**Background**

Many people want a reading light beside a bed or armchair but have no wiring in the wall there. We want a plug-in wall sconce with a swinging arm and a pleated shade, in an aged-brass look. The owner hangs it and plugs it in. We expect to sell 3,000 a year.

We are a lamp maker with a general metal shop and a shade room. Outside suppliers offer castings, mouldings, glass, timber, ceramics, surface finishing and standard electrical parts.

**Goals**

- The arm swings sideways through at least 70° and stays where it is left. A push of 2 to 8 N at the lamp holder moves it.
- The shade stays at least 5 mm off the wall at any angle.
- The shade is 270 to 340 mm across. Neither bulb nor holder shows from below.
- The switch is on the lamp, with at least 80 mm of height below the shade for a hand.
- The cord is hidden for at least 550 mm below the lamp's body, and at least 900 mm hangs free beyond that.
- Whoever hangs the lamp never touches or opens the wiring.

**Constraints**

- Dry indoor rooms, 120 V, one E26 bulb of up to 60 W, NEMA 5-15 outlet, earthed metalwork.
- At least 40 mm between the bulb's glass and any cloth or plastic of the shade.
- Two wall screws, one 83 mm above the other, as on a wall box.
- At most 1,150 mm high without the free cord, and 400 mm out from the wall.
- At most 1.8 kg with bulb and plug.
- The fixing and arm hold four times the lamp's weight, hung at the lamp holder.
- The cord withstands a pull of 156 N without loading its connections.
- A sideways knock of 25 N at the lower end of the cord's cover does not bend it.

**Design reasoning**

**What the lamp has to carry**

I expect about 1.7 kg with bulb, plug and cord. Four times that weight is 67 N, hung at the holder; the spec still has 63 N, without the cord. The other loads are 156 N down the cord and 25 N sideways at the foot of the cord's cover. Daily use is a light sideways push on the shade.

**Reach, swing and the wall**

1. *One upright swing axis.* A ball joint would also tilt the shade, but it would have to hold the shade up by friction. I estimate that tipping moment at 1 N·m, while a joint that moves at a light push holds only about 0.3 to 0.6 N·m. On an upright axis the weight does not turn the arm.

2. *Reach of 165 mm.* The axis stands 37.7 mm off the wall and the shade is 305 mm across. At the brief's limits, 35° each way and 5 mm clear, the reach must be at least (152.5 + 5 − 37.7) / cos 35° = 146 mm. With 165 mm the arm swings 40° each way and the shade still clears the wall by about 12 mm. The lamp stands out 37.7 + 165 + 152.5 = 355 mm.

3. *An S-bent arm.* It rises 90 mm between spindle and neck, which leaves about 100 mm of height between the rocker switch and the shade's lower rim. A level arm would leave about 10 mm. The arm is 10.2 x 1.7 mm steel pipe. Under the proof load it sees 67 N x 165 mm / 83.6 mm³ = 132 MPa, against a yield of 235 MPa.

**Staying where it is left**

4. *Spring friction, not a clamp knob.* A knob needs a second action at every move. A steel spindle turns in a brass barrel, and a coil spring under the barrel presses a washer on its lower end. The spring gives 72.2 N/mm x 4.5 mm = 325 N. Both ends of the barrel rub, at mean radii of about 6.75 and 6.5 mm. With a greased friction of 0.08 the push at the holder is 0.08 x 325 x 13.25 / 165 = 2.1 N; with 0.15 it is 3.9 N.

5. *The washer turns with the spindle.* Its D-shaped hole sits on a flat of the tail, so spring and nut carry no torque and the setting does not creep.

6. *A key as the stop.* A 3 mm key in the spindle meets the flanks of a notch in the barrel at 40° each way. This protects the wall and limits the twist of the leads.

7. *One screw locks the barrel.* An M5 set screw with a dog point passes through the back of the pivot block into the barrel, and its rear end is the block's upper stud. It is tightened to 0.5 N·m only, because more dents the barrel and pinches the spindle.

**Hanging it without opening the wiring**

8. *A separate mounting plate.* Screwing the box straight to the wall would put the installer's driver among live parts. Instead a plate with two keyholes, 83 mm apart, goes on the wall. The box slides over it and takes four M3 screws from above and below. A wiring cover closes the wiring in at the factory.

9. *A backplate 132 mm high.* The proof load pulls the upper wall screw with 67 N x 203 mm / 113.5 mm = 120 N, while the plate's lower edge presses on the wall.

**A cord that hangs straight and turns nowhere**

10. *Cover tubes on the block.* A channel along the wall would need its own wall fixings. Two 12.7 mm tubes of 315 mm hang from a collar pressed into the block's foot.

11. *The cord is gripped before its first bend.* Clamping it in the box would take the 6 mm jacket round a tight corner inside a 19 mm block. The grip therefore rests on the collar's upper end, and only single cores go on through the block's open back. Three leads run in a sleeve through spindle, arm and neck. The third earths the arm.

**A shade that hides the bulb and stays cool**

12. *Opal polycarbonate diffuser, 276 mm across and 2 mm thick.* Glass of 2 mm held at its centre would crack at an estimated 20 N on the rim, where fingers take hold. Toughened glass of 3 mm weighs 58,250 mm² x 3 mm x 2.5 g/cm³ = 437 g against 140 g, which takes the lamp to 2.0 kg. A gap of about 6 mm round the edge lets air rise, and the lower rim blocks the view of the bulb through it. The spacer on the diffuser also earths the shade's frame, so its pilot is 2.25 mm long and stands on the disc. A pilot of 1.6 mm would end 0.4 mm above it. Sheet 10% over its gauge is 2.2 mm thick and still lets the pilot touch; at 2 mm the diffuser has 0.25 mm of play.

13. *Wire frame, backing, cloth.* Two 3 mm wire rings and three spokes carry a translucent polycarbonate cone 0.4 mm thick. Pleated cloth is glued to it, and cloth bands hide the raw edges. The nearest cloth or plastic of the shade is about 59 mm from the bulb.

**Making 3,000 a year**

Dedicated press tools for the metal parts do not pay at this number.

- Box and mounting plate: turret punched and folded. The plate's M3 holes get drawn collars, since 1.5 mm sheet alone is thin for a thread.
- Wiring cover, backplate, disc, fitter, thrust washer: laser cut from stock gauges; the cover is then folded.
- Pivot block: sawn from square bar, drilled, reamed, slotted and tapped.
- Barrel, spindle, neck, collar, coupler, spacer: turned. Bores and seats that must align share a chucking.
- Arm: tube bent to one radius, with straight ends for the sockets.
- Cover tubes: sawn, faced and tapped with a fine thread that suits the thin wall.
- Rings and spokes: formed wire, welded and powder coated before any plastic or cloth is near. A mask 52 mm across keeps the fitter's underside bare where the spacer meets it, and the disc's upper face gets no lacquer. The disc is earthed through the neck, so its underside and the neck's flange stay free of lacquer where they meet.
- Diffuser: steel-rule die. Backing: thermoformed. Cloth: shaped over forms and glued.
- Bought: switch, holder, shade ring, cord with plug, grip, bushings, sleeve, key, studs, terminals and fasteners.

**Order of assembly**

1. Weld studs and backplate to the box. Braze spindle and neck to the arm, then plate.
2. Grease the spindle, fit barrel, key, washer and spring, and set the drag with the thread-locked nut.
3. Draw in sleeve and leads; fit disc and holder.
4. Press the collar into the block, slide in the swivel and lock it.
5. Feed the cord through the loose tubes and collar, and clamp the grip.
6. Pass the wires into the box, fix the block, snap in the switch, connect, close the cover, screw on the tubes and test.
7. Weld and coat the shade frame; glue on backing, cloth and bands.
8. On site, hang the plate and screw on the box. Add diffuser, spacer, shade, shade ring and bulb.

**Check against the brief**

- Swing: met, 80°. Wall clearance: met, about 12 mm at both stops.
- Push of 2 to 8 N, and staying where it is left: to be tested. The estimate of 2.1 to 3.9 N is close to the lower limit; one turn of the nut adds 54 N of spring force.
- Shade width: met, 305 mm. Bulb and holder hidden: met; the flattest sight line past the rim and the diffuser's edge misses the bulb by about 30 mm.
- Hand room: met, about 100 mm.
- Hidden cord: met, about 615 mm below the backplate. Free cord: met, about 1,050 mm of the 1,830 mm.
- Closed wiring: met.
- Supply, bulb and outlet: met. Earthed metalwork: not met at the shade's bottom ring; the rest is to be tested on each lamp. The spacer joins the shade's frame to the earthed disc, metal to metal, since its 2.25 mm pilot is longer than the diffuser is thick. The diffuser's fit, and the earth contact with the shade ring tightened by hand, are to be tested too. The bottom ring is unearthed, which the brief does not allow for. It is wrapped in cloth and far from any wire, but the point stays open: either a wire joins the ring to the spokes, or whoever set the brief agrees to the exception.
- Bulb to shade: met, about 59 mm. Temperatures: to be tested.
- Wall screws: met, 83 mm apart.
- Height: met, 1,003 mm. Projection: met, 355 mm.
- Mass: to be weighed. The estimate is 1.61 kg plus about 0.1 kg of cord, over a quarter more than the 1,340 g that I entered in the spec as my aim.
- Proof load of 67 N: to be tested. The arm's stress and the pull on the wall screw are worked out above; the box, its screws and the wall anchor are not, and have to be before release.
- Cord pull: to be tested. The grip is rated for 156 N, and I estimate that the loosest press fit holds 690 N.
- Sideways knock: met by calculation. The upper tube's bored mouth yields at 77 mm³ x 235 MPa / 624 mm = 29 N.

Trade-offs I accept: about 26 N on the shade's rim, with the arm against a stop, bends a spoke. The cord's passage is 7.5 mm, and the press fit can close it by a few hundredths at the collar.

design.py (build123d, millimetres) builds the pieces and their assembly, and ends with product, the parts list, where each made piece names the folder of its shop programs. Its other words: bodies: what moves as one, the first standing still; joins: how the copies of a body hold; joints: a tree, each at 0 in the pose drawn; holds_by: the pair that keeps a setting, or hand, or load; stops: copies that meet at the end of a range; cables: drawn only; order: each copy with the way it comes from, and how far; show: about six seconds of the product at work; stands: false if it is held, hung or bolted down; mounted: what a wall, door or bench holds; in_place: wound, tied or threaded where it sits; yearly: how many are made in a year; spec: the ratings, loads, sizes and flows of such a product. Part 1 of 2:

FILE: design.py
"""Plug-in swing-arm wall sconce with a pleated shade. The wall is the plane y = 0."""
from itertools import pairwise
from math import cos, degrees, pi, radians, sin, tan

from build123d import *


# Threads
LAMP_THREAD, LAMP_PITCH = 10, 1  # M10 x 1 lamp thread
TUBE_THREAD, TUBE_PITCH = 11, 0.75  # M11 x 0.75
TAIL_THREAD, TAIL_PITCH = 9, 0.75  # M9 x 0.75
DRILL_POINT = 140

# Backplate, box and mounting plate
PLATE_W, PLATE_H, PLATE_T, PLATE_R = 134, 132, 1.21, 1
WINDOW_W, WINDOW_H, WINDOW_R = 88, 128, 1  # leaves a ledge of the box's rim open to the torch
BOX_W, BOX_H, BOX_D = 90, 130, 27
BOX_T, BOX_R, CORNER_GAP = 1.52, 1.2, 0.2  # the corners leave the brake with gaps and reliefs
SWITCH_W, SWITCH_D = 19.4, 12.9  # cut-out for a 19 x 13 snap-in rocker in a panel of 1.25 to 2
ROCK, ROCKER_SINK, SWITCH_TABS, SWITCH_DEPTH = 10, 1, 7, 17  # the rocker tilts 10 degrees each way
TOP_ROW = 14  # switch and screws, behind the front of the box
SCREW_SPAN, SCREW_D, SCREW_HOLE = 68, 3, 3.6
RECESS_D, RECESS_H = 7, 1.7  # sinks an ISO 7380 M3 head
MOUNT_T, MOUNT_R, MOUNT_PLAY = 1.52, 1.5, 0.25
TAB_H, TAB_RELIEF, TAB_BEVEL, COLLAR_H = 21, 3, 3, 1.3
KEYHOLE_SPAN, KEYHOLE_D, KEYHOLE_W, KEYHOLE_L = 83, 9, 4.6, 9  # the screw spacing of a wall box
MOUNT_GAP = 52  # the gap between the tabs, and the side of a square window
KEYHOLE_TOP = 47.5  # the upper wall screw, above the middle of the plate
KEYHOLE_Y = (KEYHOLE_TOP, KEYHOLE_TOP - KEYHOLE_SPAN)
MOUNT_W = BOX_W - 2 * (BOX_T + MOUNT_PLAY)
MOUNT_H = BOX_H - 2 * (BOX_T + RECESS_H + MOUNT_PLAY)
FRONT = PLATE_T + BOX_D
EARTH_AT, EARTH_D, EARTH_L, EARTH_NUT_H, LUG_T = (-14, -8), 4, 12, 3.2, 0.8
COVER_W, COVER_T, COVER_R, COVER_CORNER, COVER_PLAY = 46, 0.91, 1, 2, 0.3  # closes the wiring in
POST_Y, POST_H, POST_TAP = 12, 20, 8  # the cover's tapped stud, above the middle of the box
COVER_L, COVER_H = BOX_H - 2 * (BOX_T + COVER_PLAY), POST_H + COVER_T - COVER_PLAY

# Pivot block; heights are above its foot
BLOCK_W, BLOCK_H, BLOCK_EDGE = 19.05, 81, 0.3
SEAT_D, SEAT_DEPTH, SEAT_EDGE = 14.5, 44, 0.2
SEAT_DRILL, SEAT_DRILLED = 14, 46
FOOT_D, FOOT_DEPTH, PRESS_FIT = 11, 14, 0.05  # takes the tail collar
SLOT_W, SLOT_DEPTH, SLOT_Z = 15, 16, (18, 32.5)  # open wireway in the back, between the centres of its round ends
PORT_D, PORT_Z = 12.7, 29  # hole in the box for a 1/2 inch snap bushing
FIX_D, FIX_HOLE, FIX_Z = 4, 4.5, 6  # M4 screws of block and wiring cover
LOCK_D, LOCK_L, LOCK_HOLE, LOCK_DROP = 5, 12, 5.5, 7  # a set screw keys and clamps the barrel, and is the block's upper stud
DOG_D, DOG_L, DOG_HOLE = 3.5, 2.5, 3.6  # ISO 4028 dog point
BLOCK_HOLES = ((FIX_HOLE, FIX_Z), (PORT_D, PORT_Z), (LOCK_HOLE, BLOCK_H - LOCK_DROP))  # in the box, behind the block

# Swivel; it is greased, and comes out of the block whole
SWIVEL_D, BARREL_H, HEAD_H, EDGE = 15.5, 13, 12, 0.3
SPIGOT_L, SLIP_FIT, BEARING_D, RUNNING_FIT = 24, 0.05, 11.5, 0.05
JOURNAL_L, TAIL_L, TAIL_THREAD_L, WIRE_BORE, LEAD_IN = 36.5, 22, 11, 6, 0.7
GROOVE_D, GROOVE_W = 8.4, 5  # clears the dog point
KEY_W, KEY_L, KEYWAY_DEPTH, KEY_DROP, NOTCH_H = 3, 12, 1.8, 29.5, 14  # DIN 6885 key as the stop, in a notch of the barrel
BRAZE_BORE, HEAD_LAP, NECK_LAP = 10.3, 10, 7  # sockets for the arm's ends
THRUST_D, THRUST_T, THRUST_PLAY, NUT_H = 14, 1.52, 0.1, 3
SPRING_D, SPRING_WIRE, SPRING_COILS, SPRING_FREE, SPRING_L = 14, 2.4, 3, 18, 13.5  # 72 N/mm: it presses with 325 N
SWING, POSE = 40, 10
NOTCH_APEX = KEY_W / 2 / sin(radians(SWING))
KEYWAY_FLOOR = (BEARING_D - RUNNING_FIT) / 2 - KEYWAY_DEPTH  # the tail's flat lies in the same plane

# Arm, neck and diffuser
ARM_D, ARM_WALL, ARM_R = 10.2, 1.7, 30  # 1/8 inch pipe
REACH, ARM_RISE, ARM_KNEE = 165, 90, 48
BEAD_D, BEAD_H, STEM_D, NECK_H, FLANGE_D, FLANGE_H = 16.5, 9, 10.6, 26.5, 13, 1.5
STUB_L, RUN_OUT = 12, 1.2
DISC_D, DISC_T, DIFFUSER_D = 63, 1.52, 276
DISC_HOLE, DIFFUSER_T, DIFFUSER_HOLE = 10.2, 2, 44.8
SPACER_D, SPACER_BORE, SPACER_H, SPACER_PILOT_D, SPACER_PILOT_H = 47.625, 41.275, 15.75, 44.5, 2.25  # 1 7/8 inch tube, spans the holder's cap; the pilot is longer than the diffuser is thick
SOCKET_D, SOCKET_H, SOCKET_PITCH, CAP_H, SHADE_RING_H = 40, 55, 2.5, 15, 8  # the skirt's thread begins above the cap
CAP_THREAD, TERMINAL_Z = 10, 19
E26_D, E26_PITCH, E26_DEPTH = 26, 25.4 / 7, 22  # E26 lamp cap

# Shade
SHADE_H, SHADE_R, SLOPE, SHADE_DROP = 150, 149.5, 22.5, 10  # SHADE_R: inside of the backing, at the lower rim
CLOTH_T, BACKING_T = 0.4, 0.4
PLEATS, PLEAT_H, CREST = 108, 2.2, 0.65  # CREST: the share of a pleat that bulges outward
LAP_AT = 42  # the cloth's ends lap in one pleat of double width
BAND_H, SEAM_AT, SEAM_ARC, SEAM_H = 12, 48, 2, 0.3
WIRE_D, SPOKES, SPOKE_R, SPOKE_FOOT, SPOKE_TIP = 3, 3, 6, 9, 16
FITTER_D, FITTER_HOLE, FITTER_T = 68, 41, 1.9  # fitter for a threaded E26 socket
RING_Z = (CLOTH_T + WIRE_D / 2, SHADE_H - CLOTH_T - WIRE_D / 2)
FITTER_Z = SHADE_DROP + DISC_T + SPACER_PILOT_H + SPACER_H

# Cord cover
TUBE_D, TUBE_L = 12.7, 315
TUBE_WALL = 1.2
TAIL_COLLAR_D, TAIL_COLLAR_H = 12, 10
TUBE_STUB, TUBE_TAP, TUBE_LEAD_IN, CORD_BORE = 13, 14.5, 0.5, 7.5
PILOT_L, MOUTH_D, MOUTH_L, MOUTH_EDGE = 5, 11.25, 6.5, 0.15  # the collar's stub is plain at its root, and bears in the tube's bored mouth
PRESS_LEAD = 1
CORD_D = 6  # SVT 3 x 18 AWG
SLEEVE_D, SLEEVE_WALL = 5.5, 0.5
CORE_D, CORD_EDGE, GRIP_L = 1.8, 0.5, 8

# Heights above the floor
Z_END = 200
Z_BLOCK = Z_END + 2 * TUBE_L + TAIL_COLLAR_H
Z_BARREL = Z_BLOCK + BLOCK_H
Z_SEAM = Z_BARREL + BARREL_H
Y_PIVOT = -FRONT - BLOCK_W / 2

UP = (Align.CENTER, Align.CENTER, Align.MIN)
DOWN = (Align.CENTER, Align.CENTER, Align.MAX)


def point_length(d):
    return d / 2 / tan(radians(DRILL_POINT / 2))


def turned(*outline):
    """A solid about Z from its half section (radius, height)."""
    with BuildPart() as part:
        with BuildSketch(Plane.XZ):
            Polygon(*outline, align=None)
        revolve(axis=Axis.Z)
    return part.part


def ring(outer, bore, height):
    with BuildPart() as part:
        with BuildSketch():
            Circle(outer / 2)
            Circle(bore / 2, mode=Mode.SUBTRACT)
        extrude(amount=height)
    return part.part


def channel(width, depth, t, r):
    """Section of a sheet bent to a U, its back on the x axis."""
    with BuildSketch() as section:
        RectangleRounded(width, 2 * depth, r + t, align=(Align.CENTER, Align.MIN))
        with Locations((0, t)):
            RectangleRounded(width - 2 * t, 2 * depth, r, align=(Align.CENTER, Align.MIN), mode=Mode.SUBTRACT)
        Rectangle(width, depth, align=(Align.CENTER, Align.MIN), mode=Mode.INTERSECT)
    return section.sketch


def drilled(d, depth):
    """A blind hole from z = 0 upward, with the drill's point."""
    return turned((0, 0), (d / 2, 0), (d / 2, depth), (0, depth + point_length(d)))


# Wall unit

def make_backplate():
    with BuildPart() as plate:
        with BuildSketch():
            RectangleRounded(PLATE_W, PLATE_H, PLATE_R)
            RectangleRounded(WINDOW_W, WINDOW_H, WINDOW_R, mode=Mode.SUBTRACT)
        extrude(amount=PLATE_T)
    return plate.part


def make_box():
    """Lies on its front; the top wall is at -y."""
    bend = BOX_R + BOX_T
    with BuildPart() as box:
        with BuildSketch(Plane.XZ):
            add(channel(BOX_W, BOX_D, BOX_T, BOX_R))
        extrude(amount=BOX_H / 2 - bend, both=True)
        with BuildSketch(Plane.YZ):
            add(channel(BOX_H, BOX_D, BOX_T, BOX_R))
        extrude(amount=BOX_W / 2 - bend, both=True)
        with BuildSketch(Plane.XY.offset(bend)):  # the side walls overlap the end walls
            with GridLocations(BOX_W - BOX_T, 0, 2, 1):
                Rectangle(BOX_T, BOX_H)
            with GridLocations(0, BOX_H - BOX_T, 1, 2):
                Rectangle(BOX_W - 2 * (BOX_T + CORNER_GAP), BOX_T)
        extrude(amount=BOX_D - bend)
        for side in (1, -1):
            with Locations(Plane((0, side * BOX_H / 2, TOP_ROW), x_dir=(1, 0, 0), z_dir=(0, -side, 0))), GridLocations(SCREW_SPAN, 0, 2, 1):
                with Locations((0, 0, BOX_T)):
                    Cone(RECESS_D / 2 + RECESS_H, RECESS_D / 2, RECESS_H, align=UP)
                Cone(RECESS_D / 2 + RECESS_H, RECESS_D / 2, RECESS_H, align=UP, mode=Mode.SUBTRACT)
                Cylinder(SCREW_HOLE / 2, RECESS_H + BOX_T, align=UP, mode=Mode.SUBTRACT)
        with Locations((0, -BOX_H / 2, TOP_ROW)):
            Box(SWITCH_W, 4 * BOX_T, SWITCH_D, mode=Mode.SUBTRACT)
        for d, z in BLOCK_HOLES:
            with Locations((0, BLOCK_H / 2 - z)):
                Hole(d / 2)
    return box.part


def make_mounting_plate():
    """Lies on its back; the top is at +y."""
    with BuildPart() as plate:
        with BuildSketch(Plane.YZ):
            add(channel(MOUNT_H, TAB_H, MOUNT_T, MOUNT_R))
        extrude(amount=MOUNT_W / 2, both=True)
        chamfer(plate.edges().filter_by(Axis.Y).group_by(Axis.Z)[-1], TAB_BEVEL)  # leads the box on
        with BuildSketch():
            with GridLocations(0, MOUNT_H, 1, 2):  # room for the wiring cover between the tabs
                Rectangle(MOUNT_GAP, 2 * (MOUNT_R + MOUNT_T + TAB_RELIEF))
            Rectangle(MOUNT_GAP, MOUNT_GAP)
            with Locations(*[(0, y) for y in KEYHOLE_Y]):
                SlotCenterPoint((0, -KEYHOLE_L / 2), (0, 0), KEYHOLE_W)
                with Locations((0, -KEYHOLE_L)):
                    Circle(KEYHOLE_D / 2)
        extrude(amount=TAB_H, mode=Mode.SUBTRACT)
        for side in (1, -1):
            with Locations(Plane((0, side * MOUNT_H / 2, FRONT - TOP_ROW), x_dir=(1, 0, 0), z_dir=(0, -side, 0))), GridLocations(SCREW_SPAN, 0, 2, 1):
                Cylinder((SCREW_D + MOUNT_T) / 2, MOUNT_T + COLLAR_H, align=UP)
                Cylinder(SCREW_D / 2, MOUNT_T + COLLAR_H, align=UP, mode=Mode.SUBTRACT)
    return plate.part


def make_wiring_cover():
    """Lies on its back; the top is at +y. The box's top and bottom walls close its ends."""
    with BuildPart() as cover:
        with BuildSketch(Plane.XZ):
            add(channel(COVER_W, COVER_H, COVER_T, COVER_R))
        extrude(amount=COVER_L / 2, both=True)
        fillet(cover.edges().filter_by(Axis.X).group_by(Axis.Z)[-1], COVER_CORNER)
        with Locations((0, POST_Y)):
            Hole(FIX_HOLE / 2)
    return cover.part


def make_pivot_block():
    with BuildPart() as block:
        Box(BLOCK_W, BLOCK_W, BLOCK_H, align=UP)
        chamfer(block.edges().filter_by(Plane.XY), BLOCK_EDGE)
        with Locations(Plane.XY.reverse()):
            CounterSinkHole(FOOT_D / 2, FOOT_D / 2 + SEAT_EDGE, FOOT_DEPTH, 90)
        with Locations((0, 0, BLOCK_H)):
            CounterSinkHole(SEAT_D / 2, SEAT_D / 2 + SEAT_EDGE, SEAT_DEPTH, 90)
            add(turned((0, 0), (SEAT_DRILL / 2, 0), (SEAT_DRILL / 2, -SEAT_DRILLED), (0, -SEAT_DRILLED - point_length(SEAT_DRILL))), mode=Mode.SUBTRACT)
        with BuildSketch(Plane.XZ.offset(-BLOCK_W / 2)), Locations((0, sum(SLOT_Z) / 2)):
            SlotCenterToCenter(SLOT_Z[1] - SLOT_Z[0], SLOT_W, rotation=90)
        extrude(amount=SLOT_DEPTH, mode=Mode.SUBTRACT)
        with BuildSketch(Plane.XZ):
            for d, z in ((FIX_D, FIX_Z), (LOCK_D, BLOCK_H - LOCK_DROP)):
                with Locations((0, z)):
                    Circle(d / 2)
        extrude(amount=-BLOCK_W, mode=Mode.SUBTRACT)
    return block.part


# Swivel and arm

def make_swivel_barrel():
    """Its shoulder is at z = 0."""
    with BuildPart() as barrel:
        Cylinder(SWIVEL_D / 2, BARREL_H, align=UP)
        Cylinder((SEAT_D - SLIP_FIT) / 2, SPIGOT_L, align=DOWN)
        Hole(BEARING_D / 2)
        rims = barrel.edges().filter_by(GeomType.CIRCLE).group_by(Axis.Z)
        chamfer(rims[0] + rims[-1], EDGE)
        with BuildSketch(Plane.XZ), Locations((0, -LOCK_DROP)):
            Circle(DOG_HOLE / 2)
        extrude(amount=-SWIVEL_D, mode=Mode.SUBTRACT)
        with BuildSketch(Plane.XY.offset(-SPIGOT_L)):  # each flank of the notch meets a side of the key flat
            wide = (NOTCH_APEX + SEAT_D) * tan(radians(SWING))
            Polygon((0, NOTCH_APEX), (-wide, -SEAT_D), (wide, -SEAT_D), align=None)
        extrude(amount=NOTCH_H, mode=Mode.SUBTRACT)
    return barrel.part


def make_spindle():
    """The underside of its head is at z = 0; keyway and flat face +x, as the arm does."""
    journal, tail, end = (BEARING_D - RUNNING_FIT) / 2, TAIL_THREAD / 2, -JOURNAL_L - TAIL_L
    with BuildPart() as spindle:
        add(turned((0, end), (tail - TUBE_LEAD_IN, end), (tail, end + TUBE_LEAD_IN), (tail, -JOURNAL_L), (journal - EDGE, -JOURNAL_L), (journal, EDGE - JOURNAL_L), (journal, 0), (0, 0)))
        Cylinder(SWIVEL_D / 2, HEAD_H, align=UP)
        chamfer(spindle.edges().filter_by(GeomType.CIRCLE).group_by(SortBy.RADIUS)[-1], EDGE)
        with Locations((0, 0, -BARREL_H - LOCK_DROP - GROOVE_W / 2)):
            add(ring(SWIVEL_D, GROOVE_D, GROOVE_W), mode=Mode.SUBTRACT)
        with Locations(Plane((0, 0, end), z_dir=(0, 0, -1))):
            CounterSinkHole(WIRE_BORE / 2, WIRE_BORE / 2 + EDGE, counter_sink_angle=90)
        with Locations(Plane((0, 0, HEAD_H), z_dir=(0, 0, -1))):
            add(drilled(BRAZE_BORE, HEAD_LAP), mode=Mode.SUBTRACT)
        with BuildSketch(Plane.YZ.offset(KEYWAY_FLOOR)):
            with Locations((0, -KEY_DROP)):
                SlotOverall(KEY_L, KEY_W, rotation=90)
            with Locations((0, end + TAIL_L / 2)):  # the flat drives the thrust washer, so spring and nut carry no torque
                Rectangle(TAIL_THREAD, TAIL_L)
        extrude(amount=KEY_W, mode=Mode.SUBTRACT)
    return spindle.part


def make_thrust_washer():
    with BuildSketch() as hole:
        Circle(TAIL_THREAD / 2 + THRUST_PLAY)
        split(bisect_by=Plane.YZ.offset(KEYWAY_FLOOR + THRUST_PLAY), keep=Keep.BOTTOM)
    with BuildPart() as washer:
        with BuildSketch():
            Circle(THRUST_D / 2)
            add(hole.sketch, mode=Mode.SUBTRACT)
        extrude(amount=THRUST_T)
    return washer.part


def make_spring():
    """A coil with ground ends, as the sleeve that it fills when fitted."""
    return ring(SPRING_D, SPRING_D - 2 * SPRING_WIRE, SPRING_L)


def arm_tube(d, wall, below, above):
    """A tube on the arm's centre line, from `below` the spindle's top to `above` the neck's foot."""
    with BuildPart() as tube:
        with BuildLine(Plane.XZ) as path:
            FilletPolyline((0, -below), (0, ARM_KNEE), (REACH, ARM_KNEE), (REACH, ARM_RISE + above), radius=ARM_R)
        with BuildSketch(Plane.XY.offset(-below)):
            Circle(d / 2)
            Circle(d / 2 - wall, mode=Mode.SUBTRACT)
        sweep(path=path.line)
    return tube.part


def make_arm():
    """Leaves the spindle at z = 0 and reaches along +x."""
    return arm_tube(ARM_D, ARM_WALL, HEAD_LAP, NECK_LAP)


def make_neck():
    stem, stub, top = STEM_D / 2, LAMP_THREAD / 2, NECK_H + STUB_L
    with BuildPart() as neck:
        with BuildSketch(Plane.XZ):
            with BuildLine():
                ThreePointArc((stem + EDGE, 0), (BEAD_D / 2, BEAD_H / 2), (stem + EDGE, BEAD_H))
                Polyline((stem + EDGE, BEAD_H), (stem, BEAD_H + EDGE), (stem, NECK_H - FLANGE_H), (FLANGE_D / 2, NECK_H - FLANGE_H), (FLANGE_D / 2, NECK_H),
                         (stub, NECK_H), (stub, top - LEAD_IN), (stub - LEAD_IN, top), (0, top), (0, 0), (stem + EDGE, 0))
            make_face()
        revolve(axis=Axis.Z)
        with Locations((0, 0, top)):
            CounterSinkHole(WIRE_BORE / 2, WIRE_BORE / 2 + EDGE, counter_sink_angle=90)
        add(drilled(BRAZE_BORE, NECK_LAP), mode=Mode.SUBTRACT)
    return neck.part


def make_disc():
    return ring(DISC_D, DISC_HOLE, DISC_T)


def make_diffuser():
    return ring(DIFFUSER_D, DIFFUSER_HOLE, DIFFUSER_T)


def make_spacer():
    """Its shoulder is at z = 0; the pilot centres the diffuser, and stands on the disc to earth the shade's frame."""
    bore, pilot, rim = SPACER_BORE / 2, SPACER_PILOT_D / 2, SPACER_D / 2
    return turned((bore, -SPACER_PILOT_H), (pilot, -SPACER_PILOT_H), (pilot, 0), (rim, 0), (rim, SPACER_H), (bore, SPACER_H))


# Shade; z = 0 is its lower rim

def cone(z, off=0):
    """Radius at height z of the cone that lies `off` outside the backing's inner face."""
    return SHADE_R - z * tan(radians(SLOPE)) + off / cos(radians(SLOPE))


def make_fitter():
    return ring(FITTER_D, FITTER_HOLE, FITTER_T)


def wire_ring(z):
    # drawn closed; the hoop's ends are butt welded
    with BuildPart() as hoop:
        Torus(cone(z, -WIRE_D / 2), WIRE_D / 2)
    return hoop.part


def make_bottom_ring():
    return wire_ring(RING_Z[0])


def make_top_ring():
    return wire_ring(RING_Z[1])


def spoke_corners():
    """From the fitter up to the backing, and along it to the top ring."""
    foot, tip = FITTER_Z + FITTER_T + WIRE_D / 2, RING_Z[1] - WIRE_D / 2 * cos(radians(SLOPE))
    knee = tip - SPOKE_TIP
    return [(FITTER_D / 2 - SPOKE_FOOT, foot), (FITTER_D / 2 + SPOKE_R / 2, foot), (cone(knee, -WIRE_D / 2), knee), (cone(tip, -WIRE_D / 2), tip)]


def make_spoke():
    with BuildPart() as spoke:
        with BuildLine(Plane.XZ) as path:
            FilletPolyline(*spoke_corners(), radius=SPOKE_R)
        x, z = spoke_corners()[0]
        with BuildSketch(Plane((x, 0, z), z_dir=(1, 0, 0))):
            Circle(WIRE_D / 2)
        sweep(path=path.line)
    return spoke.part


def make_backing():
    # thermoformed in one piece, where the trade laps a flat blank
    low, high = RING_Z[0], RING_Z[1] + CLOTH_T
    return turned((cone(low), low), (cone(low, BACKING_T), low), (cone(high, BACKING_T), high), (cone(high), high))


def pleated_cone(low, high, grow=0):
    """All that lies inside the cloth between two heights: broad crests and narrow folds."""
    with BuildPart() as body:
        for z in (low, high):
            def spot(pleat, lift):
                return Vector(cone(z, BACKING_T + lift * PLEAT_H), 0).rotate(Axis.Z, LAP_AT + 360 * pleat / PLEATS)
            with BuildSketch(Plane.XY.offset(z)):
                with BuildLine():
                    for start, end in pairwise((0, *range(2, PLEATS + 1))):
                        fold = end - 1 + CREST
                        ThreePointArc(spot(start, 1 - CREST), spot((start + fold) / 2, 1), spot(fold, 1 - CREST))
                        ThreePointArc(spot(fold, 1 - CREST), spot((fold + end) / 2, 0), spot(end, 1 - CREST))
                make_face()
                if grow:
                    offset(amount=grow / cos(radians(SLOPE)), kind=Kind.INTERSECTION)
        loft(ruled=True)
    return body.part


def make_pleated_cover():
    # laid over a fluted cone in one layer, where the trade gathers a flat strip by hand
    low, high = BAND_H / 4, SHADE_H - BAND_H / 4
    with BuildPart() as cover:
        add(pleated_cone(low, high, CLOTH_T))
        add(pleated_cone(low, high), mode=Mode.SUBTRACT)
    return cover.part

def rim_form(top, grow=0):
    """All that a band is folded round: pleats, ring and the inside of the backing, with a rise at the seam and over each spoke."""
    rim, way = (SHADE_H - CLOTH_T, -1) if top else (CLOTH_T, 1)
    over = BACKING_T + PLEAT_H + CLOTH_T
    tuck, land, end = (rim + way * h for h in (WIRE_D, 0.6 * BAND_H, 1.5 * BAND_H))
    edge = [(cone(z, off), z) for z, off in ((rim, -WIRE_D), (rim, over), (end, over), (end, 0), (land, 0), (tuck, -WIRE_D))]
    spoke = [(cone(z, off), z) for z, off in ((tuck, -WIRE_D), (tuck, 0), (end, 0), (end, -WIRE_D))]
    rises = [(edge, SEAM_AT, SEAM_ARC), *((spoke, 360 * k / SPOKES, degrees(WIRE_D / cone(rim, -WIRE_D))) for k in range(SPOKES if top else 0))]
    wider = degrees(2 * grow / cone(rim))
    with BuildPart() as form:
        for outline, lift, at, arc in ((edge, grow, 180, 360), *((outline, grow + SEAM_H, at, arc + wider) for outline, at, arc in rises)):
            with BuildSketch(Plane.XZ.rotated((0, 0, at - arc / 2))) as section:
                Polygon(*outline[::way], align=None)
                if outline is edge:
                    fillet(section.vertices().filter_by_position(Axis.Y, rim, rim), WIRE_D / 2)
                if lift:
                    offset(amount=lift)
            revolve(axis=Axis.Z, revolution_arc=arc)
    return form.part


def band(top):
    """An open strip: its raised, hemmed end meets its start."""
    # shaped over a copy of the rim, where the trade folds a flat bias strip on by hand
    with BuildPart() as strip:
        add(rim_form(top, CLOTH_T))
        add(rim_form(top), mode=Mode.SUBTRACT)
        split(bisect_by=Plane.XY.offset(SHADE_H - BAND_H if top else BAND_H), keep=Keep.TOP if top else Keep.BOTTOM)
        Box(2 * SHADE_R, SEAM_H, SHADE_H, rotation=(0, 0, SEAM_AT - SEAM_ARC / 2 - 0.5), align=Align.MIN, mode=Mode.SUBTRACT)
    return strip.part


def make_bottom_band():
    return band(top=False)


def make_top_band():
    return band(top=True)


# Cord cover

def make_tail_collar():
    """Its body stands on z = 0, between the tube's stub and the spigot that is pressed into the block."""
    stub, pilot, spigot, top = TUBE_THREAD / 2, (MOUTH_D - SLIP_FIT) / 2, (FOOT_D + PRESS_FIT) / 2, TAIL_COLLAR_H + FOOT_DEPTH
    with BuildPart() as collar:
        add(turned((0, -TUBE_STUB), (stub - TUBE_LEAD_IN, -TUBE_STUB), (stub, TUBE_LEAD_IN - TUBE_STUB), (stub, -PILOT_L), (pilot, EDGE - PILOT_L), (pilot, 0),
                   (TAIL_COLLAR_D / 2, 0), (TAIL_COLLAR_D / 2, TAIL_COLLAR_H), (spigot, TAIL_COLLAR_H), (spigot, top - PRESS_LEAD), (spigot - EDGE, top), (0, top)))
        with Locations(Plane((0, 0, -TUBE_STUB), z_dir=(0, 0, -1)), Plane.XY.offset(top)):
            CounterSinkHole(CORD_BORE / 2, CORD_BORE / 2 + CORD_EDGE, counter_sink_angle=90)
    return collar.part


def make_coupler():
    with BuildPart() as coupler:
        Cylinder(TUBE_THREAD / 2, 2 * TUBE_STUB)
        chamfer(coupler.edges().filter_by(GeomType.CIRCLE), TUBE_LEAD_IN)
        with Locations(*[Plane((0, 0, way * TUBE_STUB), z_dir=(0, 0, way)) for way in (1, -1)]):
            CounterSinkHole(CORD_BORE / 2, CORD_BORE / 2 + CORD_EDGE, counter_sink_angle=90)
    return coupler.part


def cover_tube(tapped_ends):
    with BuildPart() as tube:
        add(ring(TUBE_D, TUBE_D - 2 * TUBE_WALL, TUBE_L))
        chamfer(tube.edges().filter_by(GeomType.CIRCLE).group_by(SortBy.RADIUS)[-1], EDGE)
        with Locations(*[(0, 0, z) for z in tapped_ends]):
            Cylinder(TUBE_THREAD / 2, 2 * TUBE_TAP, mode=Mode.SUBTRACT)
    return tube.part


def make_upper_tube():
    with BuildPart() as tube:
        add(cover_tube((0, TUBE_L)))
        with Locations((0, 0, TUBE_L)):
            CounterSinkHole(MOUTH_D / 2, MOUTH_D / 2 + MOUTH_EDGE, MOUTH_L, 90)
    return tube.part


def make_lower_tube():
    return cover_tube((TUBE_L,))


# Bought parts, drawn by their outsides

def hex_nut(flats, bore, height):
    with BuildPart() as nut:
        with BuildSketch():
            RegularPolygon(flats / 2, 6, major_radius=False)
            Circle(bore / 2, mode=Mode.SUBTRACT)
        extrude(amount=height)
    return nut.part


def headed_screw(d, length, head_d, head_h):
    with BuildPart() as screw:
        Cylinder(head_d / 2, head_h, align=UP)
        fillet(screw.edges().sort_by(Axis.Z)[-1], 0.7 * head_h)
        Cylinder(d / 2, length, align=DOWN)
        with BuildSketch(Plane.XY.offset(head_h)):
            RegularPolygon(d / 3, 6, major_radius=False)
        extrude(amount=-0.6 * head_h, mode=Mode.SUBTRACT)
    return screw.part


def make_stop_key():
    with BuildPart() as key:
        with BuildSketch(Plane.YZ):
            SlotOverall(KEY_L, KEY_W, rotation=90)
        extrude(amount=KEY_W)
    return key.part


def make_barrel_screw():
    """The shoulder behind its dog point is at z = 0."""
    with BuildPart() as screw:
        Cylinder(LOCK_D / 2, LOCK_L - DOG_L, align=UP)
        Cylinder(DOG_D / 2, DOG_L, align=DOWN)
        with BuildSketch(Plane.XY.offset(LOCK_L - DOG_L)):
            RegularPolygon(LOCK_D / 4, 6, major_radius=False)
        extrude(amount=-3, mode=Mode.SUBTRACT)
    return screw.part


def make_port_bushing():
    """The front of the box is at z = 0; its barb stands 0.4 proud of the hole."""
    r = PORT_D / 2 - 0.05
    return turned((4.75, -3.7), (r - 0.3, -3.7), (r + 0.45, 0), (r, 0), (r, BOX_T), (7.35, BOX_T), (7.35, BOX_T + 1.2), (4.75, BOX_T + 1.2))


def make_cover_stud():
    return turned((0, 0), (3.75, 0), (3.75, LUG_T), (3, LUG_T), (3, POST_H), (FIX_D / 2, POST_H), (FIX_D / 2, POST_H - POST_TAP), (0, POST_H - POST_TAP))


def make_switch():
    """The panel's face is at z = 0."""
    with BuildPart() as switch:
        Box(21, 15, 2, align=UP)
        Box(19, 12.7, 11, align=DOWN)
        with GridLocations(SWITCH_TABS, 0, 2, 1):
            Box(0.8, 4.8, SWITCH_DEPTH, align=DOWN)
        with BuildSketch(Plane.XZ):  # snap arms
            Polygon((9.5, -BOX_T), (10.1, -BOX_T), (9.5, -6), align=None)
            mirror(about=Plane.YZ)
        extrude(amount=2.5, both=True)
        with Locations((0, 0, -ROCKER_SINK)):
            Box(18.2, 10.4, 3, align=UP, mode=Mode.SUBTRACT)
            Cylinder(1.05, 12, rotation=(90, 0, 0), mode=Mode.SUBTRACT)
    return switch.part


def make_rocker():
    """Pivots about its y axis."""
    rise = 8.2 * tan(radians(ROCK))
    with BuildPart() as rocker:
        with BuildSketch(Plane.XZ) as side:
            Polygon((0, 0), (8.2, rise), (8.4, 6), (0, 5.4), (-8.4, 6), (-8.2, rise), align=None)
            fillet(side.vertices().group_by(Axis.Y)[-1], 0.8)
        extrude(amount=5, both=True)
        Cylinder(1, 11.8, rotation=(90, 0, 0))
    return rocker.part


def make_socket():
    with BuildPart() as socket:
        Cylinder(SOCKET_D / 2, SOCKET_H, align=UP)
        fillet(socket.edges().sort_by(Axis.Z)[0], 0.6 * CAP_H)  # domed cap
        Cylinder(LAMP_THREAD / 2, CAP_THREAD, align=UP, mode=Mode.SUBTRACT)
        with Locations((0, 0, CAP_THREAD)):  # terminal chamber
            Cylinder(14, TERMINAL_Z - CAP_THREAD, align=UP, mode=Mode.SUBTRACT)
        with Locations((0, 0, SOCKET_H)):
            Cylinder(E26_D / 2, E26_DEPTH, align=DOWN, mode=Mode.SUBTRACT)
    return socket.part


def make_shade_ring():
    with BuildPart() as shade_ring:
        add(ring(48, SOCKET_D, 2))
        add(ring(45, SOCKET_D, SHADE_RING_H))
    return shade_ring.part


def make_bulb():
    with BuildPart() as bulb:
        with BuildSketch(Plane.XZ):
            with BuildLine():
                Polyline((0, 105), (0, 0), (5, 0), (E26_D / 2, 5), (E26_D / 2, 27), (24, 57))
                ThreePointArc((24, 57), (30, 75), (0, 105))
            make_face()
        revolve(axis=Axis.Z)
    return bulb.part


def make_cord_grip():
    with BuildPart() as grip:
        add(ring(12, CORD_D, GRIP_L))
        with Locations((0, 6, GRIP_L / 2)):  # nylon clamping screw, facing the open back of the block
            Cylinder(2.5, 6, rotation=(90, 0, 0))
    return grip.part


def make_exit_bushing():
    """Two soft barbs stand 0.3 proud of the tube's bore."""
    bore, r = CORD_BORE / 2, TUBE_D / 2 - TUBE_WALL
    return turned((bore, -0.6), (6, -0.6), (6, 0), (r, 0), (r, 2), (r + 0.3, 2), (r, 4.5), (r + 0.3, 4.5), (r - 0.2, 7), (bore, 7))


def make_earth_stud():
    return turned((0, 0), (2.75, 0), (2.75, LUG_T), (EARTH_D / 2, LUG_T), (EARTH_D / 2, EARTH_L), (0, EARTH_L))


def make_ring_terminal():
    with BuildPart() as terminal:
        with BuildSketch():
            Circle(4)
            Rectangle(4, 14, align=(Align.CENTER, Align.MAX))
            Circle(2.15, mode=Mode.SUBTRACT)
        extrude(amount=LUG_T)
        with Locations((0, -11, 2)):
            Cylinder(2, 6, rotation=(90, 0, 0))
            Cylinder(CORE_D / 2, 6, rotation=(90, 0, 0), mode=Mode.SUBTRACT)
    return terminal.part


def make_crimp_connector():
    return turned((3, 0), (3.8, 0), (3.8, 9), (2.5, 11), (2.5, 18), (0, 18), (0, 9), (3, 9))


def make_plug():
    """NEMA 5-15P; the cord enters at the origin, along +x."""
    with BuildPart() as plug:
        with BuildSketch(Plane.YZ.offset(12)):
            RectangleRounded(14, 14, 5)
        with BuildSketch(Plane.YZ.offset(38)):
            RectangleRounded(25, 24, 5)
        loft()
        with BuildSketch(Plane.YZ):
            Circle(4.5)
        extrude(amount=12)
        with BuildSketch(Plane.YZ.offset(38)), Locations((0, -4)), GridLocations(12.7, 0, 2, 1):
            Rectangle(1.5, 6.35)
        extrude(amount=16)
        with BuildSketch(Plane.YZ.offset(38)), Locations((0, 7.9)):
            Circle(2.4)
        extrude(amount=20)
    return plug.part


# Places
WALL = Pos(0, 0, Z_BLOCK + BLOCK_H / 2) * Rot(90, 0, 0)  # x to the right, y up, z out of the wall
BOX = Pos(0, -FRONT, Z_BLOCK + BLOCK_H / 2) * Rot(-90, 0, 0)  # x to the right, y down, z toward the wall
PIVOT = Pos(0, Y_PIVOT, 0)
SPINDLE = PIVOT * Pos(0, 0, Z_SEAM) * Rot(0, 0, -90 - POSE)
ARM = SPINDLE * Pos(0, 0, HEAD_H)
NECK = ARM * Pos(REACH, 0, ARM_RISE)
SOCKET = NECK * Pos(0, 0, NECK_H + DISC_T)
SHADE = NECK * Pos(0, 0, NECK_H - SHADE_DROP)
SWITCH = Pos(0, TOP_ROW - FRONT, Z_BLOCK + (BLOCK_H + BOX_H) / 2)
ROCKER = SWITCH * Pos(0, 0, -ROCKER_SINK)
FIX, PORT, LOCK = (BOX * Pos(0, BLOCK_H / 2 - z, 0) for _, z in BLOCK_HOLES)
GRIP = PIVOT * Pos(0, 0, Z_BLOCK + FOOT_DEPTH)
POST = BOX * Pos(0, -POST_Y, BOX_T)
EARTH = BOX * Pos(*EARTH_AT, BOX_T)
LUGS = [EARTH * Pos(0, 0, k * LUG_T + EARTH_NUT_H) * Rot(0, 0, 180 * k) for k in (1, 2)]
FIX_SEATS = [FIX * Pos(0, 0, BOX_T), POST * Pos(0, 0, POST_H + COVER_T)]
CRIMP = WALL * Pos(13, -28, 14) * Rot(90, 0, 0)
PLUG = Pos(60, Y_PIVOT, 12)
BOX_SCREWS = [WALL * Pos(0, 0, FRONT - TOP_ROW) * Rot(turn, 0, 0) * Pos(x, 0, BOX_H / 2 - RECESS_H) for turn in (-90, 90) for x in (-SCREW_SPAN / 2, SCREW_SPAN / 2)]
WALL_SCREWS = [WALL * Pos(0, y, MOUNT_T) for y in KEYHOLE_Y]
UNDER_WASHER = -BARREL_H - SPIGOT_L - THRUST_T
UNDER_SPRING = UNDER_WASHER - SPRING_L
SLEEVE_DROP = HEAD_H + JOURNAL_L + TAIL_L + 1  # the sleeve lines spindle, arm and neck, and turns with them

if __name__ == "__main__":
    spoke = make_spoke()
    assembly = Compound(children=[
        WALL * make_mounting_plate(),  # Mounting plate-1
        *[place * headed_screw(4.2, 32, 8, 3.5) for place in WALL_SCREWS],  # Wall screw
        WALL * make_backplate(),  # Backplate-1
        BOX * make_box(),  # Box-1
        *[place * headed_screw(SCREW_D, 6, 5.7, 1.65) for place in BOX_SCREWS],  # Box screw
        SWITCH * make_switch(),  # Switch-1
        ROCKER * Rot(0, -ROCK, 0) * make_rocker(),  # Rocker-1
        EARTH * make_earth_stud(),  # Earth stud-1
        *[place * make_ring_terminal() for place in LUGS],  # Ring terminal
        *[place * ring(8, 4.3, LUG_T) for place in (LUGS[1] * Pos(0, 0, LUG_T), *FIX_SEATS)],  # Earth lock washer
        *[LUGS[0] * Pos(0, 0, z) * hex_nut(7, EARTH_D, EARTH_NUT_H) for z in (-EARTH_NUT_H, 3 * LUG_T)],  # Earth nut
        PIVOT * Pos(0, 0, Z_BLOCK) * make_pivot_block(),  # Pivot block-1
        FIX_SEATS[0] * Pos(0, 0, LUG_T) * headed_screw(FIX_D, 5, 8, 3.1),  # Block screw-1
        PORT * make_port_bushing(),  # Port bushing-1
        POST * make_cover_stud(),  # Cover stud-1
        WALL * Pos(0, 0, FRONT - BOX_T - POST_H - COVER_T) * make_wiring_cover(),  # Wiring cover-1
        FIX_SEATS[1] * Pos(0, 0, LUG_T) * headed_screw(FIX_D, 8, 8, 3.1),  # Cover screw-1
        GRIP * make_cord_grip(),  # Cord grip-1
        CRIMP * make_crimp_connector(),  # Crimp connector-1
        PIVOT * Pos(0, 0, Z_BARREL) * make_swivel_barrel(),  # Swivel barrel-1
        LOCK * Pos(0, 0, (SEAT_D - SLIP_FIT - BLOCK_W) / 2) * make_barrel_screw(),  # Barrel screw-1
        LOCK * Pos(0, 0, BOX_T) * ring(10, 5.3, LUG_T),  # Toothed washer-1
        LOCK * Pos(0, 0, BOX_T + LUG_T) * hex_nut(8, LOCK_D, 4.7),  # Barrel nut-1
        SPINDLE * make_spindle(),  # Spindle-1
        SPINDLE * Pos(0, 0, UNDER_WASHER) * make_thrust_washer(),  # Thrust washer-1
        SPINDLE * Pos(0, 0, UNDER_SPRING) * make_spring(),  # Spring-1
        SPINDLE * Pos(0, 0, UNDER_SPRING - NUT_H) * hex_nut(12, TAIL_THREAD, NUT_H),  # Jam nut-1
        SPINDLE * Pos(KEYWAY_FLOOR, 0, -KEY_DROP) * make_stop_key(),  # Stop key-1
        ARM * arm_tube(SLEEVE_D, SLEEVE_WALL, SLEEVE_DROP, NECK_H + STUB_L),  # Lead sleeve-1
        ARM * make_arm(),  # Arm-1
        NECK * make_neck(),  # Neck-1
        NECK * Pos(0, 0, NECK_H) * make_disc(),  # Disc-1
        SOCKET * make_socket(),  # Socket-1
        SOCKET * make_diffuser(),  # Diffuser-1
        SOCKET * Pos(0, 0, SPACER_PILOT_H) * make_spacer(),  # Spacer-1
        SHADE * Pos(0, 0, FITTER_Z + FITTER_T) * make_shade_ring(),  # Shade ring-1
        SOCKET * Pos(0, 0, SOCKET_H - E26_DEPTH) * make_bulb(),  # Bulb-1
        SHADE * Pos(0, 0, FITTER_Z) * make_fitter(),  # Fitter-1
        *[SHADE * Rot(0, 0, 360 * k / SPOKES) * spoke for k in range(SPOKES)],  # Spoke
        SHADE * Pos(0, 0, RING_Z[0]) * make_bottom_ring(),  # Bottom ring-1
        SHADE * Pos(0, 0, RING_Z[1]) * make_top_ring(),  # Top ring-1
        SHADE * make_backing(),  # Shade backing-1
        SHADE * make_pleated_cover(),  # Pleated cover-1
        SHADE * make_bottom_band(),  # Bottom band-1
        SHADE * make_top_band(),  # Top band-1
        PIVOT * Pos(0, 0, Z_BLOCK - TAIL_COLLAR_H) * make_tail_collar(),  # Tail collar-1
        PIVOT * Pos(0, 0, Z_END + TUBE_L) * make_upper_tube(),  # Upper tube-1
        PIVOT * Pos(0, 0, Z_END + TUBE_L) * make_coupler(),  # Coupler-1
        PIVOT * Pos(0, 0, Z_END) * make_lower_tube(),  # Lower tube-1
        PIVOT * Pos(0, 0, Z_END) * make_exit_bushing(),  # Exit bushing-1
        PLUG * make_plug(),  # Plug-1
    ])


def made(folder, material, finish, *threads):
    return {"folder": folder, "material": material, "finish": finish, **({"threads": threads} if threads else {})}


def bought(name, material, finish, *threads, **more):
    return {"bought": name, "material": material, "finish": finish, **({"threads": threads} if threads else {}), **more}


def thread(male, z0, z1, d=LAMP_THREAD, pitch=LAMP_PITCH):
    return {"male": male, "d": d, "pitch": pitch, "from": [0, 0, z0], "to": [0, 0, z1]}


def tube_thread(male, z0, z1):
    return thread(male, z0, z1, TUBE_THREAD, TUBE_PITCH)


def via(body, place, point, way):
    """A point on a cable and its direction there, both given in the frame of `place`."""
    at = (place * Pos(point)).position
    return [body, at, (place * Pos(point) * Pos(way)).position - at]


def strand(middle, turn):
    """One of three bundled wires, beside the bundle's centre line."""
    return [[body, at + Vector(0.6 * CORE_D, 0, 0).rotate(Axis.Z, -POSE * (body == "arm")).rotate(Axis((0, 0, 0), way), turn), way] for body, at, way in middle]


def through_port(x, inward):
    return [via("wall", PORT, (x, 0, inward * z), (0, 0, inward)) for z in (-2.5, 2.5)]


def cord_core(turn):
    """One of the cord's cores, from the end of the jacket in the grip, through the block's slot into the box."""
    return strand([via("wall", GRIP, (0, 0, GRIP_L), ABOVE), *through_port(2.2, 1)], turn)


def socket_lead(turn):
    """One of three leads, from the box through the block's slot and the sleeve to its terminal in the socket."""
    cut = ARM_R * (1 - cos(pi / 4))
    in_arm = [((0, -SLEEVE_DROP), (0, 1)), ((0, ARM_KNEE - ARM_R), (0, 1)), ((cut, ARM_KNEE - cut), (1, 1)), ((ARM_R, ARM_KNEE), (1, 0)), ((REACH - ARM_R, ARM_KNEE), (1, 0)),
              ((REACH - cut, ARM_KNEE + cut), (1, 1)), ((REACH, ARM_KNEE + ARM_R), (0, 1))]
    middle = [*through_port(-2.2, -1), *(via("arm", ARM, (x, 0, z), (u, 0, w)) for (x, z), (u, w) in in_arm), via("arm", SOCKET, (0, 0, CAP_THREAD + 1), ABOVE)]
    return [*strand(middle, turn), via("arm", SOCKET * Rot(0, 0, 90 + turn), (7, 0, TERMINAL_Z), ABOVE)]


def into_lug(lug):
    return [via("wall", lug, (0, y, 2), (0, 1, 0)) for y in (-14, -6)]


def backward(points):
    return [[body, at, -way] for body, at, way in reversed(points)]


BRASS, DC01, S235, C360 = "#8a6840 brass", "steel DC01", "mild steel S235", "brass C360"
CLOTH, STEEL, C45 = "#ddd8c8 fabric", "free-cutting steel 11SMnPb30", "steel C45"
GALVANISED, SPRING_STEEL, ALUMINIUM = "galvanised steel DX51D", "spring steel", "aluminium 6061-T6"
WIRE = "cold-heading steel C10C"
ROCKER_SWITCH = "snap-in rocker switch 19 x 13, on-off, 125 V 6 A, with over-centre spring"
ABOVE, BELOW, BEHIND, AHEAD = [0, 0, 1], [0, 0, -1], [0, 1, 0], [0, -1, 0]
SPOKE_COPIES = [f"Spoke-{k + 1}" for k in range(SPOKES)]

product = {
    "name": "Swing-arm wall sconce",
    "yearly": 3000,
    "pieces": {
        "Mounting plate": made("mounting_plate", GALVANISED, "zinc steel"),
        "Backplate": made("backplate", DC01, BRASS),
        "Box": made("box", DC01, BRASS),
        "Wiring cover": made("wiring_cover", GALVANISED, "zinc steel"),
        "Pivot block": made("pivot_block", STEEL, BRASS),
        "Swivel barrel": made("swivel_barrel", C360, BRASS),
        "Spindle": made("spindle", C45, BRASS, thread(True, TAIL_THREAD_L - JOURNAL_L - TAIL_L, -JOURNAL_L - TAIL_L, TAIL_THREAD, TAIL_PITCH)),
        "Thrust washer": made("thrust_washer", SPRING_STEEL, "steel"),
        "Spring": made("spring", SPRING_STEEL, "steel"),
        "Arm": made("arm", S235, BRASS),

        "Neck": made("neck", C360, BRASS, thread(True, NECK_H + RUN_OUT, NECK_H + STUB_L)),  # no lacquer on its flange where the disc sits, for the earth contact
        "Disc": made("disc", DC01, BRASS),  # no lacquer on its upper face, where the spacer stands, nor where it sits on the neck
        "Diffuser": made("diffuser", "PC", "#f0dcae opal"),

        "Spacer": made("spacer", ALUMINIUM, "aluminium"),
        "Fitter": made("fitter", DC01, "white paint"),  # its underside is masked to 52 mm across, for the earth contact
        "Spoke": made("spoke", WIRE, "white paint"),
        "Top ring": made("top_ring", WIRE, "white paint"),
        "Bottom ring": made("bottom_ring", WIRE, "white paint"),
        "Shade backing": made("shade_backing", "PC", "#f2ead8 plastic"),
        "Pleated cover": made("pleated_cover", "fabric", CLOTH),
        "Top band": made("top_band", "fabric", CLOTH),
        "Bottom band": made("bottom_band", "fabric", CLOTH),
        "Tail collar": made("tail_collar", STEEL, BRASS, tube_thread(True, -PILOT_L, -TUBE_STUB)),
        "Coupler": made("coupler", C360, "brass", tube_thread(True, -TUBE_STUB, TUBE_STUB)),
        "Upper tube": made("upper_tube", S235, BRASS, tube_thread(False, 0, TUBE_TAP), tube_thread(False, TUBE_L - MOUTH_L, TUBE_L - TUBE_TAP)),
        "Lower tube": made("lower_tube", S235, BRASS, tube_thread(False, TUBE_L, TUBE_L - TUBE_TAP)),
        "Wall screw": {"bought": "TAPPING 4.2x32"},  # into a stud or an anchor of the wall
        "Box screw": {"bought": "ISO7380 M3x6", "finish": BRASS},
        "Block screw": {"bought": "ISO7045 M4x5"},
        "Cover screw": {"bought": "ISO7045 M4x8"},
        "Barrel screw": bought("set screw with dog point ISO 4028 M5x12", "steel", "blackened steel", thread(True, 0, LOCK_L - DOG_L, LOCK_D, 0.8)),  # tightened to 0.5 N m: more dents the barrel
        "Barrel nut": {"bought": "ISO4032 M5"},  # tightened to 2.5 N m while a hex key holds the barrel screw still
        "Cover stud": bought("tapped weld stud ISO 13918 IT 6x20, M4", "steel", "copper", thread(False, POST_H, POST_H - POST_TAP, FIX_D, 0.7)),
        "Stop key": bought("parallel key DIN 6885 A 3x3x12", C45, "steel"),
        "Earth nut": {"bought": "ISO4032 M4"},
        "Earth stud": bought("weld stud ISO 13918 PT M4x12", "steel", "copper", thread(True, LUG_T, EARTH_L, EARTH_D, 0.7)),
        "Earth lock washer": bought("toothed lock washer DIN 6797 A 4.3", "spring steel", "zinc steel"),
        "Ring terminal": bought("crimp ring terminal M4, earth", "copper", "tin"),
        "Toothed washer": bought("toothed lock washer DIN 6797 A 5.3", "spring steel", "zinc steel"),
        "Jam nut": bought("thin nut M9x0.75, 12 across flats", "steel", "zinc steel", thread(False, 0, NUT_H, TAIL_THREAD, TAIL_PITCH)),
        "Switch": bought(ROCKER_SWITCH, "PA6 V0", "black plastic"),
        "Rocker": bought(ROCKER_SWITCH, "PA6 V0", "black plastic"),
        "Cord grip": bought("strain relief cord grip ring with nylon clamping screw, for 6 mm cord, 156 N", "PA6", "white plastic"),
        "Port bushing": bought("snap bushing (grommet) for a 1/2 inch hole, bore 9.5", "PA6", "black plastic"),
        "Lead sleeve": bought("insulating sleeve 4.5 x 0.5, glass braid in silicone", "silicone", "white rubber"),
        "Crimp connector": bought("closed-end crimp connector 22-18 AWG, 300 V", "PA6", "white plastic"),
        "Exit bushing": bought("barbed push-in cord bushing (grommet) for 1/2 inch tube", "TPE", "clear"),
        "Plug": bought("moulded plug NEMA 5-15P 125 V with a 3 A fuse, on 1.83 m of cord SVT 3 x 18 AWG", "PVC", "#d0d0d0 plastic", grams=30),
        "Socket": bought("E26 lamp holder 250 V 660 W, threaded skirt, M10x1 metal entry with earth terminal", "bakelite", "black plastic", thread(False, 0, CAP_THREAD),
                         thread(True, CAP_H, SOCKET_H, SOCKET_D, SOCKET_PITCH), thread(False, SOCKET_H - E26_DEPTH, SOCKET_H, E26_D, E26_PITCH), grams=45),
        "Shade ring": bought("shade ring for an E26 lamp holder", "bakelite", "black plastic", thread(False, 0, SHADE_RING_H, SOCKET_D, SOCKET_PITCH)),
        "Bulb": bought("bulb A19 E26 120 V 60 W", "glass", "#fff1d0 opal", thread(True, 5, 27, E26_D, E26_PITCH), grams=30),
    },
    "bodies": {
        "wall": [],
        "rocker": ["Rocker-1"],
        "arm": ["Spindle-1", "Thrust washer-1", "Spring-1", "Jam nut-1", "Stop key-1", "Arm-1", "Neck-1", "Lead sleeve-1", "Disc-1", "Socket-1",
                "Diffuser-1", "Spacer-1", "Shade ring-1", "Bulb-1", "Fitter-1", *SPOKE_COPIES, "Bottom ring-1", "Top ring-1",
                "Shade backing-1", "Pleated cover-1", "Bottom band-1", "Top band-1"],
    },
    "joins": [
        ["Box-1", "Backplate-1", "weld"],  # TIG tacks on the ledge in the window; the box's own corners are drawn unwelded
        ["Earth stud-1", "Box-1", "weld"], ["Cover stud-1", "Box-1", "weld"],  # capacitor-discharge stud welds
        ["Switch-1", "Box-1", "snap"], ["Port bushing-1", "Box-1", "snap"],
        ["Arm-1", "Spindle-1", "solder"], ["Neck-1", "Arm-1", "solder"],  # silver brazed by torch before plating, not soft soldered
        ["Tail collar-1", "Pivot block-1", "press"],
        ["Jam nut-1", "Spindle-1", "glue"], ["Socket-1", "Neck-1", "glue"], ["Coupler-1", "Upper tube-1", "glue"],  # thread locker
        ["Exit bushing-1", "Lower tube-1", "press"],
        *[[spoke, other, "weld"] for spoke in SPOKE_COPIES for other in ("Fitter-1", "Top ring-1")],  # resistance welds
        ["Shade backing-1", "Top ring-1", "glue"], ["Shade backing-1", "Bottom ring-1", "glue"], ["Pleated cover-1", "Shade backing-1", "glue"],
        ["Top band-1", "Pleated cover-1", "glue"], ["Top band-1", "Top ring-1", "glue"], ["Top band-1", "Shade backing-1", "glue"],
        ["Bottom band-1", "Pleated cover-1", "glue"], ["Bottom band-1", "Bottom ring-1", "glue"], ["Bottom band-1", "Shade backing-1", "glue"],
    ],
    "joints": [
        {"name": "swing", "type": "hinge", "on": "wall", "moves": "arm", "at": SPINDLE.position, "axis": [0, 0, 1], "range": [POSE - SWING, POSE + SWING],
         "holds_by": ["Thrust washer-1", "Swivel barrel-1"]},
        {"name": "switch", "type": "hinge", "on": "wall", "moves": "rocker", "at": ROCKER.position, "axis": [0, 1, 0], "range": [0, 2 * ROCK],
         "holds_by": ["Rocker-1", "Switch-1"]},
    ],
    "stops": [{"joint": "swing", "at": POSE + way * SWING, "between": ["Stop key-1", "Swivel barrel-1"]} for way in (-1, 1)],
    "cables": [
        {"name": "mains cord", "d": CORD_D, "finish": "#c8c8c8 plastic", "through": [
            via("wall", PLUG, (0, 0, 0), (-1, 0, 0)), via("wall", PIVOT, (6, 0, 80), ABOVE), via("wall", PIVOT, (0.7, 0, Z_END), ABOVE),
            via("wall", PIVOT, (0, 0, Z_END + TUBE_L), ABOVE), via("wall", GRIP, (0, 0, 0), ABOVE), via("wall", GRIP, (0, 0, GRIP_L), ABOVE)]},
        {"name": "live core", "d": CORE_D, "finish": "black plastic", "through": [
            *cord_core(-120), via("wall", WALL, (7, 3, 13), (0, 1, 0)), via("wall", WALL, (7, 22, 13), (0, 1, 0)),
            via("wall", SWITCH, (SWITCH_TABS / 2, 0, -SWITCH_DEPTH), ABOVE)]},
        {"name": "switched live", "d": CORE_D, "finish": "black plastic", "through": [
            via("wall", SWITCH, (-SWITCH_TABS / 2, 0, -SWITCH_DEPTH), BELOW), via("wall", WALL, (-6, 22, 13), (0, -1, 0)), via("wall", WALL, (-6, 3, 13), (0, -1, 0)), *socket_lead(60)]},
        {"name": "neutral core", "d": CORE_D, "finish": "white plastic", "through": [
            *cord_core(0), via("wall", CRIMP, (1.2, 0, 0), (0, 0, 1)), via("wall", CRIMP, (1.2, 0, 9), (0, 0, 1))]},
        {"name": "neutral lead", "d": CORE_D, "finish": "white plastic", "through": [
            via("wall", CRIMP, (-1.2, 0, 9), (0, 0, -1)), via("wall", CRIMP, (-1.2, 0, 0), (0, 0, -1)), *socket_lead(-60)]},
        {"name": "earth core", "d": CORE_D, "finish": "green plastic", "through": [
            *cord_core(120), via("wall", WALL, (-6, -21, 16), (-1, -0.3, 0)), *into_lug(LUGS[0])]},
        {"name": "earth lead of the arm", "d": CORE_D, "finish": "green plastic", "through": [
            *backward(into_lug(LUGS[1])), via("wall", WALL, (-15, 29, 14), (0, 0, -1)), via("wall", WALL, (-16, 20, 9), (0, -1, 0)),
            via("wall", WALL, (-10, -4, 11), (0.4, -1, 0.3)), *socket_lead(180)]},
    ],
    "order": [
        {"put": ["Mounting plate-1"]},
        {"put": ["Wall screw-1", "Wall screw-2"], "from": AHEAD, "travel": 40},
        {"group": "swivel", "steps": [
            {"put": ["Spindle-1"]},
            *[{"put": [copy], "from": ABOVE, "travel": 12} for copy in ("Arm-1", "Neck-1")],
            {"put": ["Swivel barrel-1"], "from": BELOW, "travel": 60},
            {"put": ["Stop key-1"], "from": via("arm", ARM, (0, 0, 0), (1, 0, 0))[2], "travel": 6},
            *[{"put": [copy], "from": BELOW, "travel": 25} for copy in ("Thrust washer-1", "Spring-1", "Jam nut-1")],
            {"put": ["Lead sleeve-1"], "in_place": "threaded"},  # drawn in with its leads while both ends are open
            *[{"put": [copy], "from": ABOVE, "travel": 15} for copy in ("Disc-1", "Socket-1")]]},
        {"group": "pivot", "steps": [
            {"put": ["Pivot block-1"]},
            {"put": ["Tail collar-1"], "from": BELOW, "travel": 15},
            {"put": ["@swivel"], "from": ABOVE, "travel": 48},
            {"put": ["Barrel screw-1", "Cord grip-1"], "from": BEHIND, "travel": 20}]},
        {"group": "lamp", "steps": [
            {"put": ["Box-1"]},
            {"put": ["Earth stud-1", "Cover stud-1"], "from": BEHIND, "travel": 30},
            *[{"put": [copy], "from": BEHIND, "travel": 35} for copy in ("Backplate-1", "Port bushing-1")],
            {"put": ["@pivot"], "from": AHEAD, "travel": 15},
            {"put": ["Toothed washer-1", "Earth lock washer-2"], "from": BEHIND, "travel": 30},
            {"put": ["Barrel nut-1", "Block screw-1"], "from": BEHIND, "travel": 35},
            *[{"put": [copy], "from": BEHIND, "travel": 30} for copy in ("Earth nut-1", "Ring terminal-1", "Ring terminal-2", "Earth lock washer-1", "Earth nut-2")],
            {"put": ["Switch-1", "Rocker-1"], "from": ABOVE, "travel": 20},
            *[{"put": [copy], "from": BEHIND, "travel": 30} for copy in ("Crimp connector-1", "Wiring cover-1", "Earth lock washer-3", "Cover screw-1")],
            *[{"put": [copy], "from": BELOW, "travel": 15} for copy in ("Upper tube-1", "Coupler-1", "Lower tube-1", "Exit bushing-1")]]},
        {"put": ["@lamp"], "from": AHEAD, "travel": 30},
        {"put": ["Box screw-1", "Box screw-2"], "from": ABOVE, "travel": 10},
        {"put": ["Box screw-3", "Box screw-4"], "from": BELOW, "travel": 10},
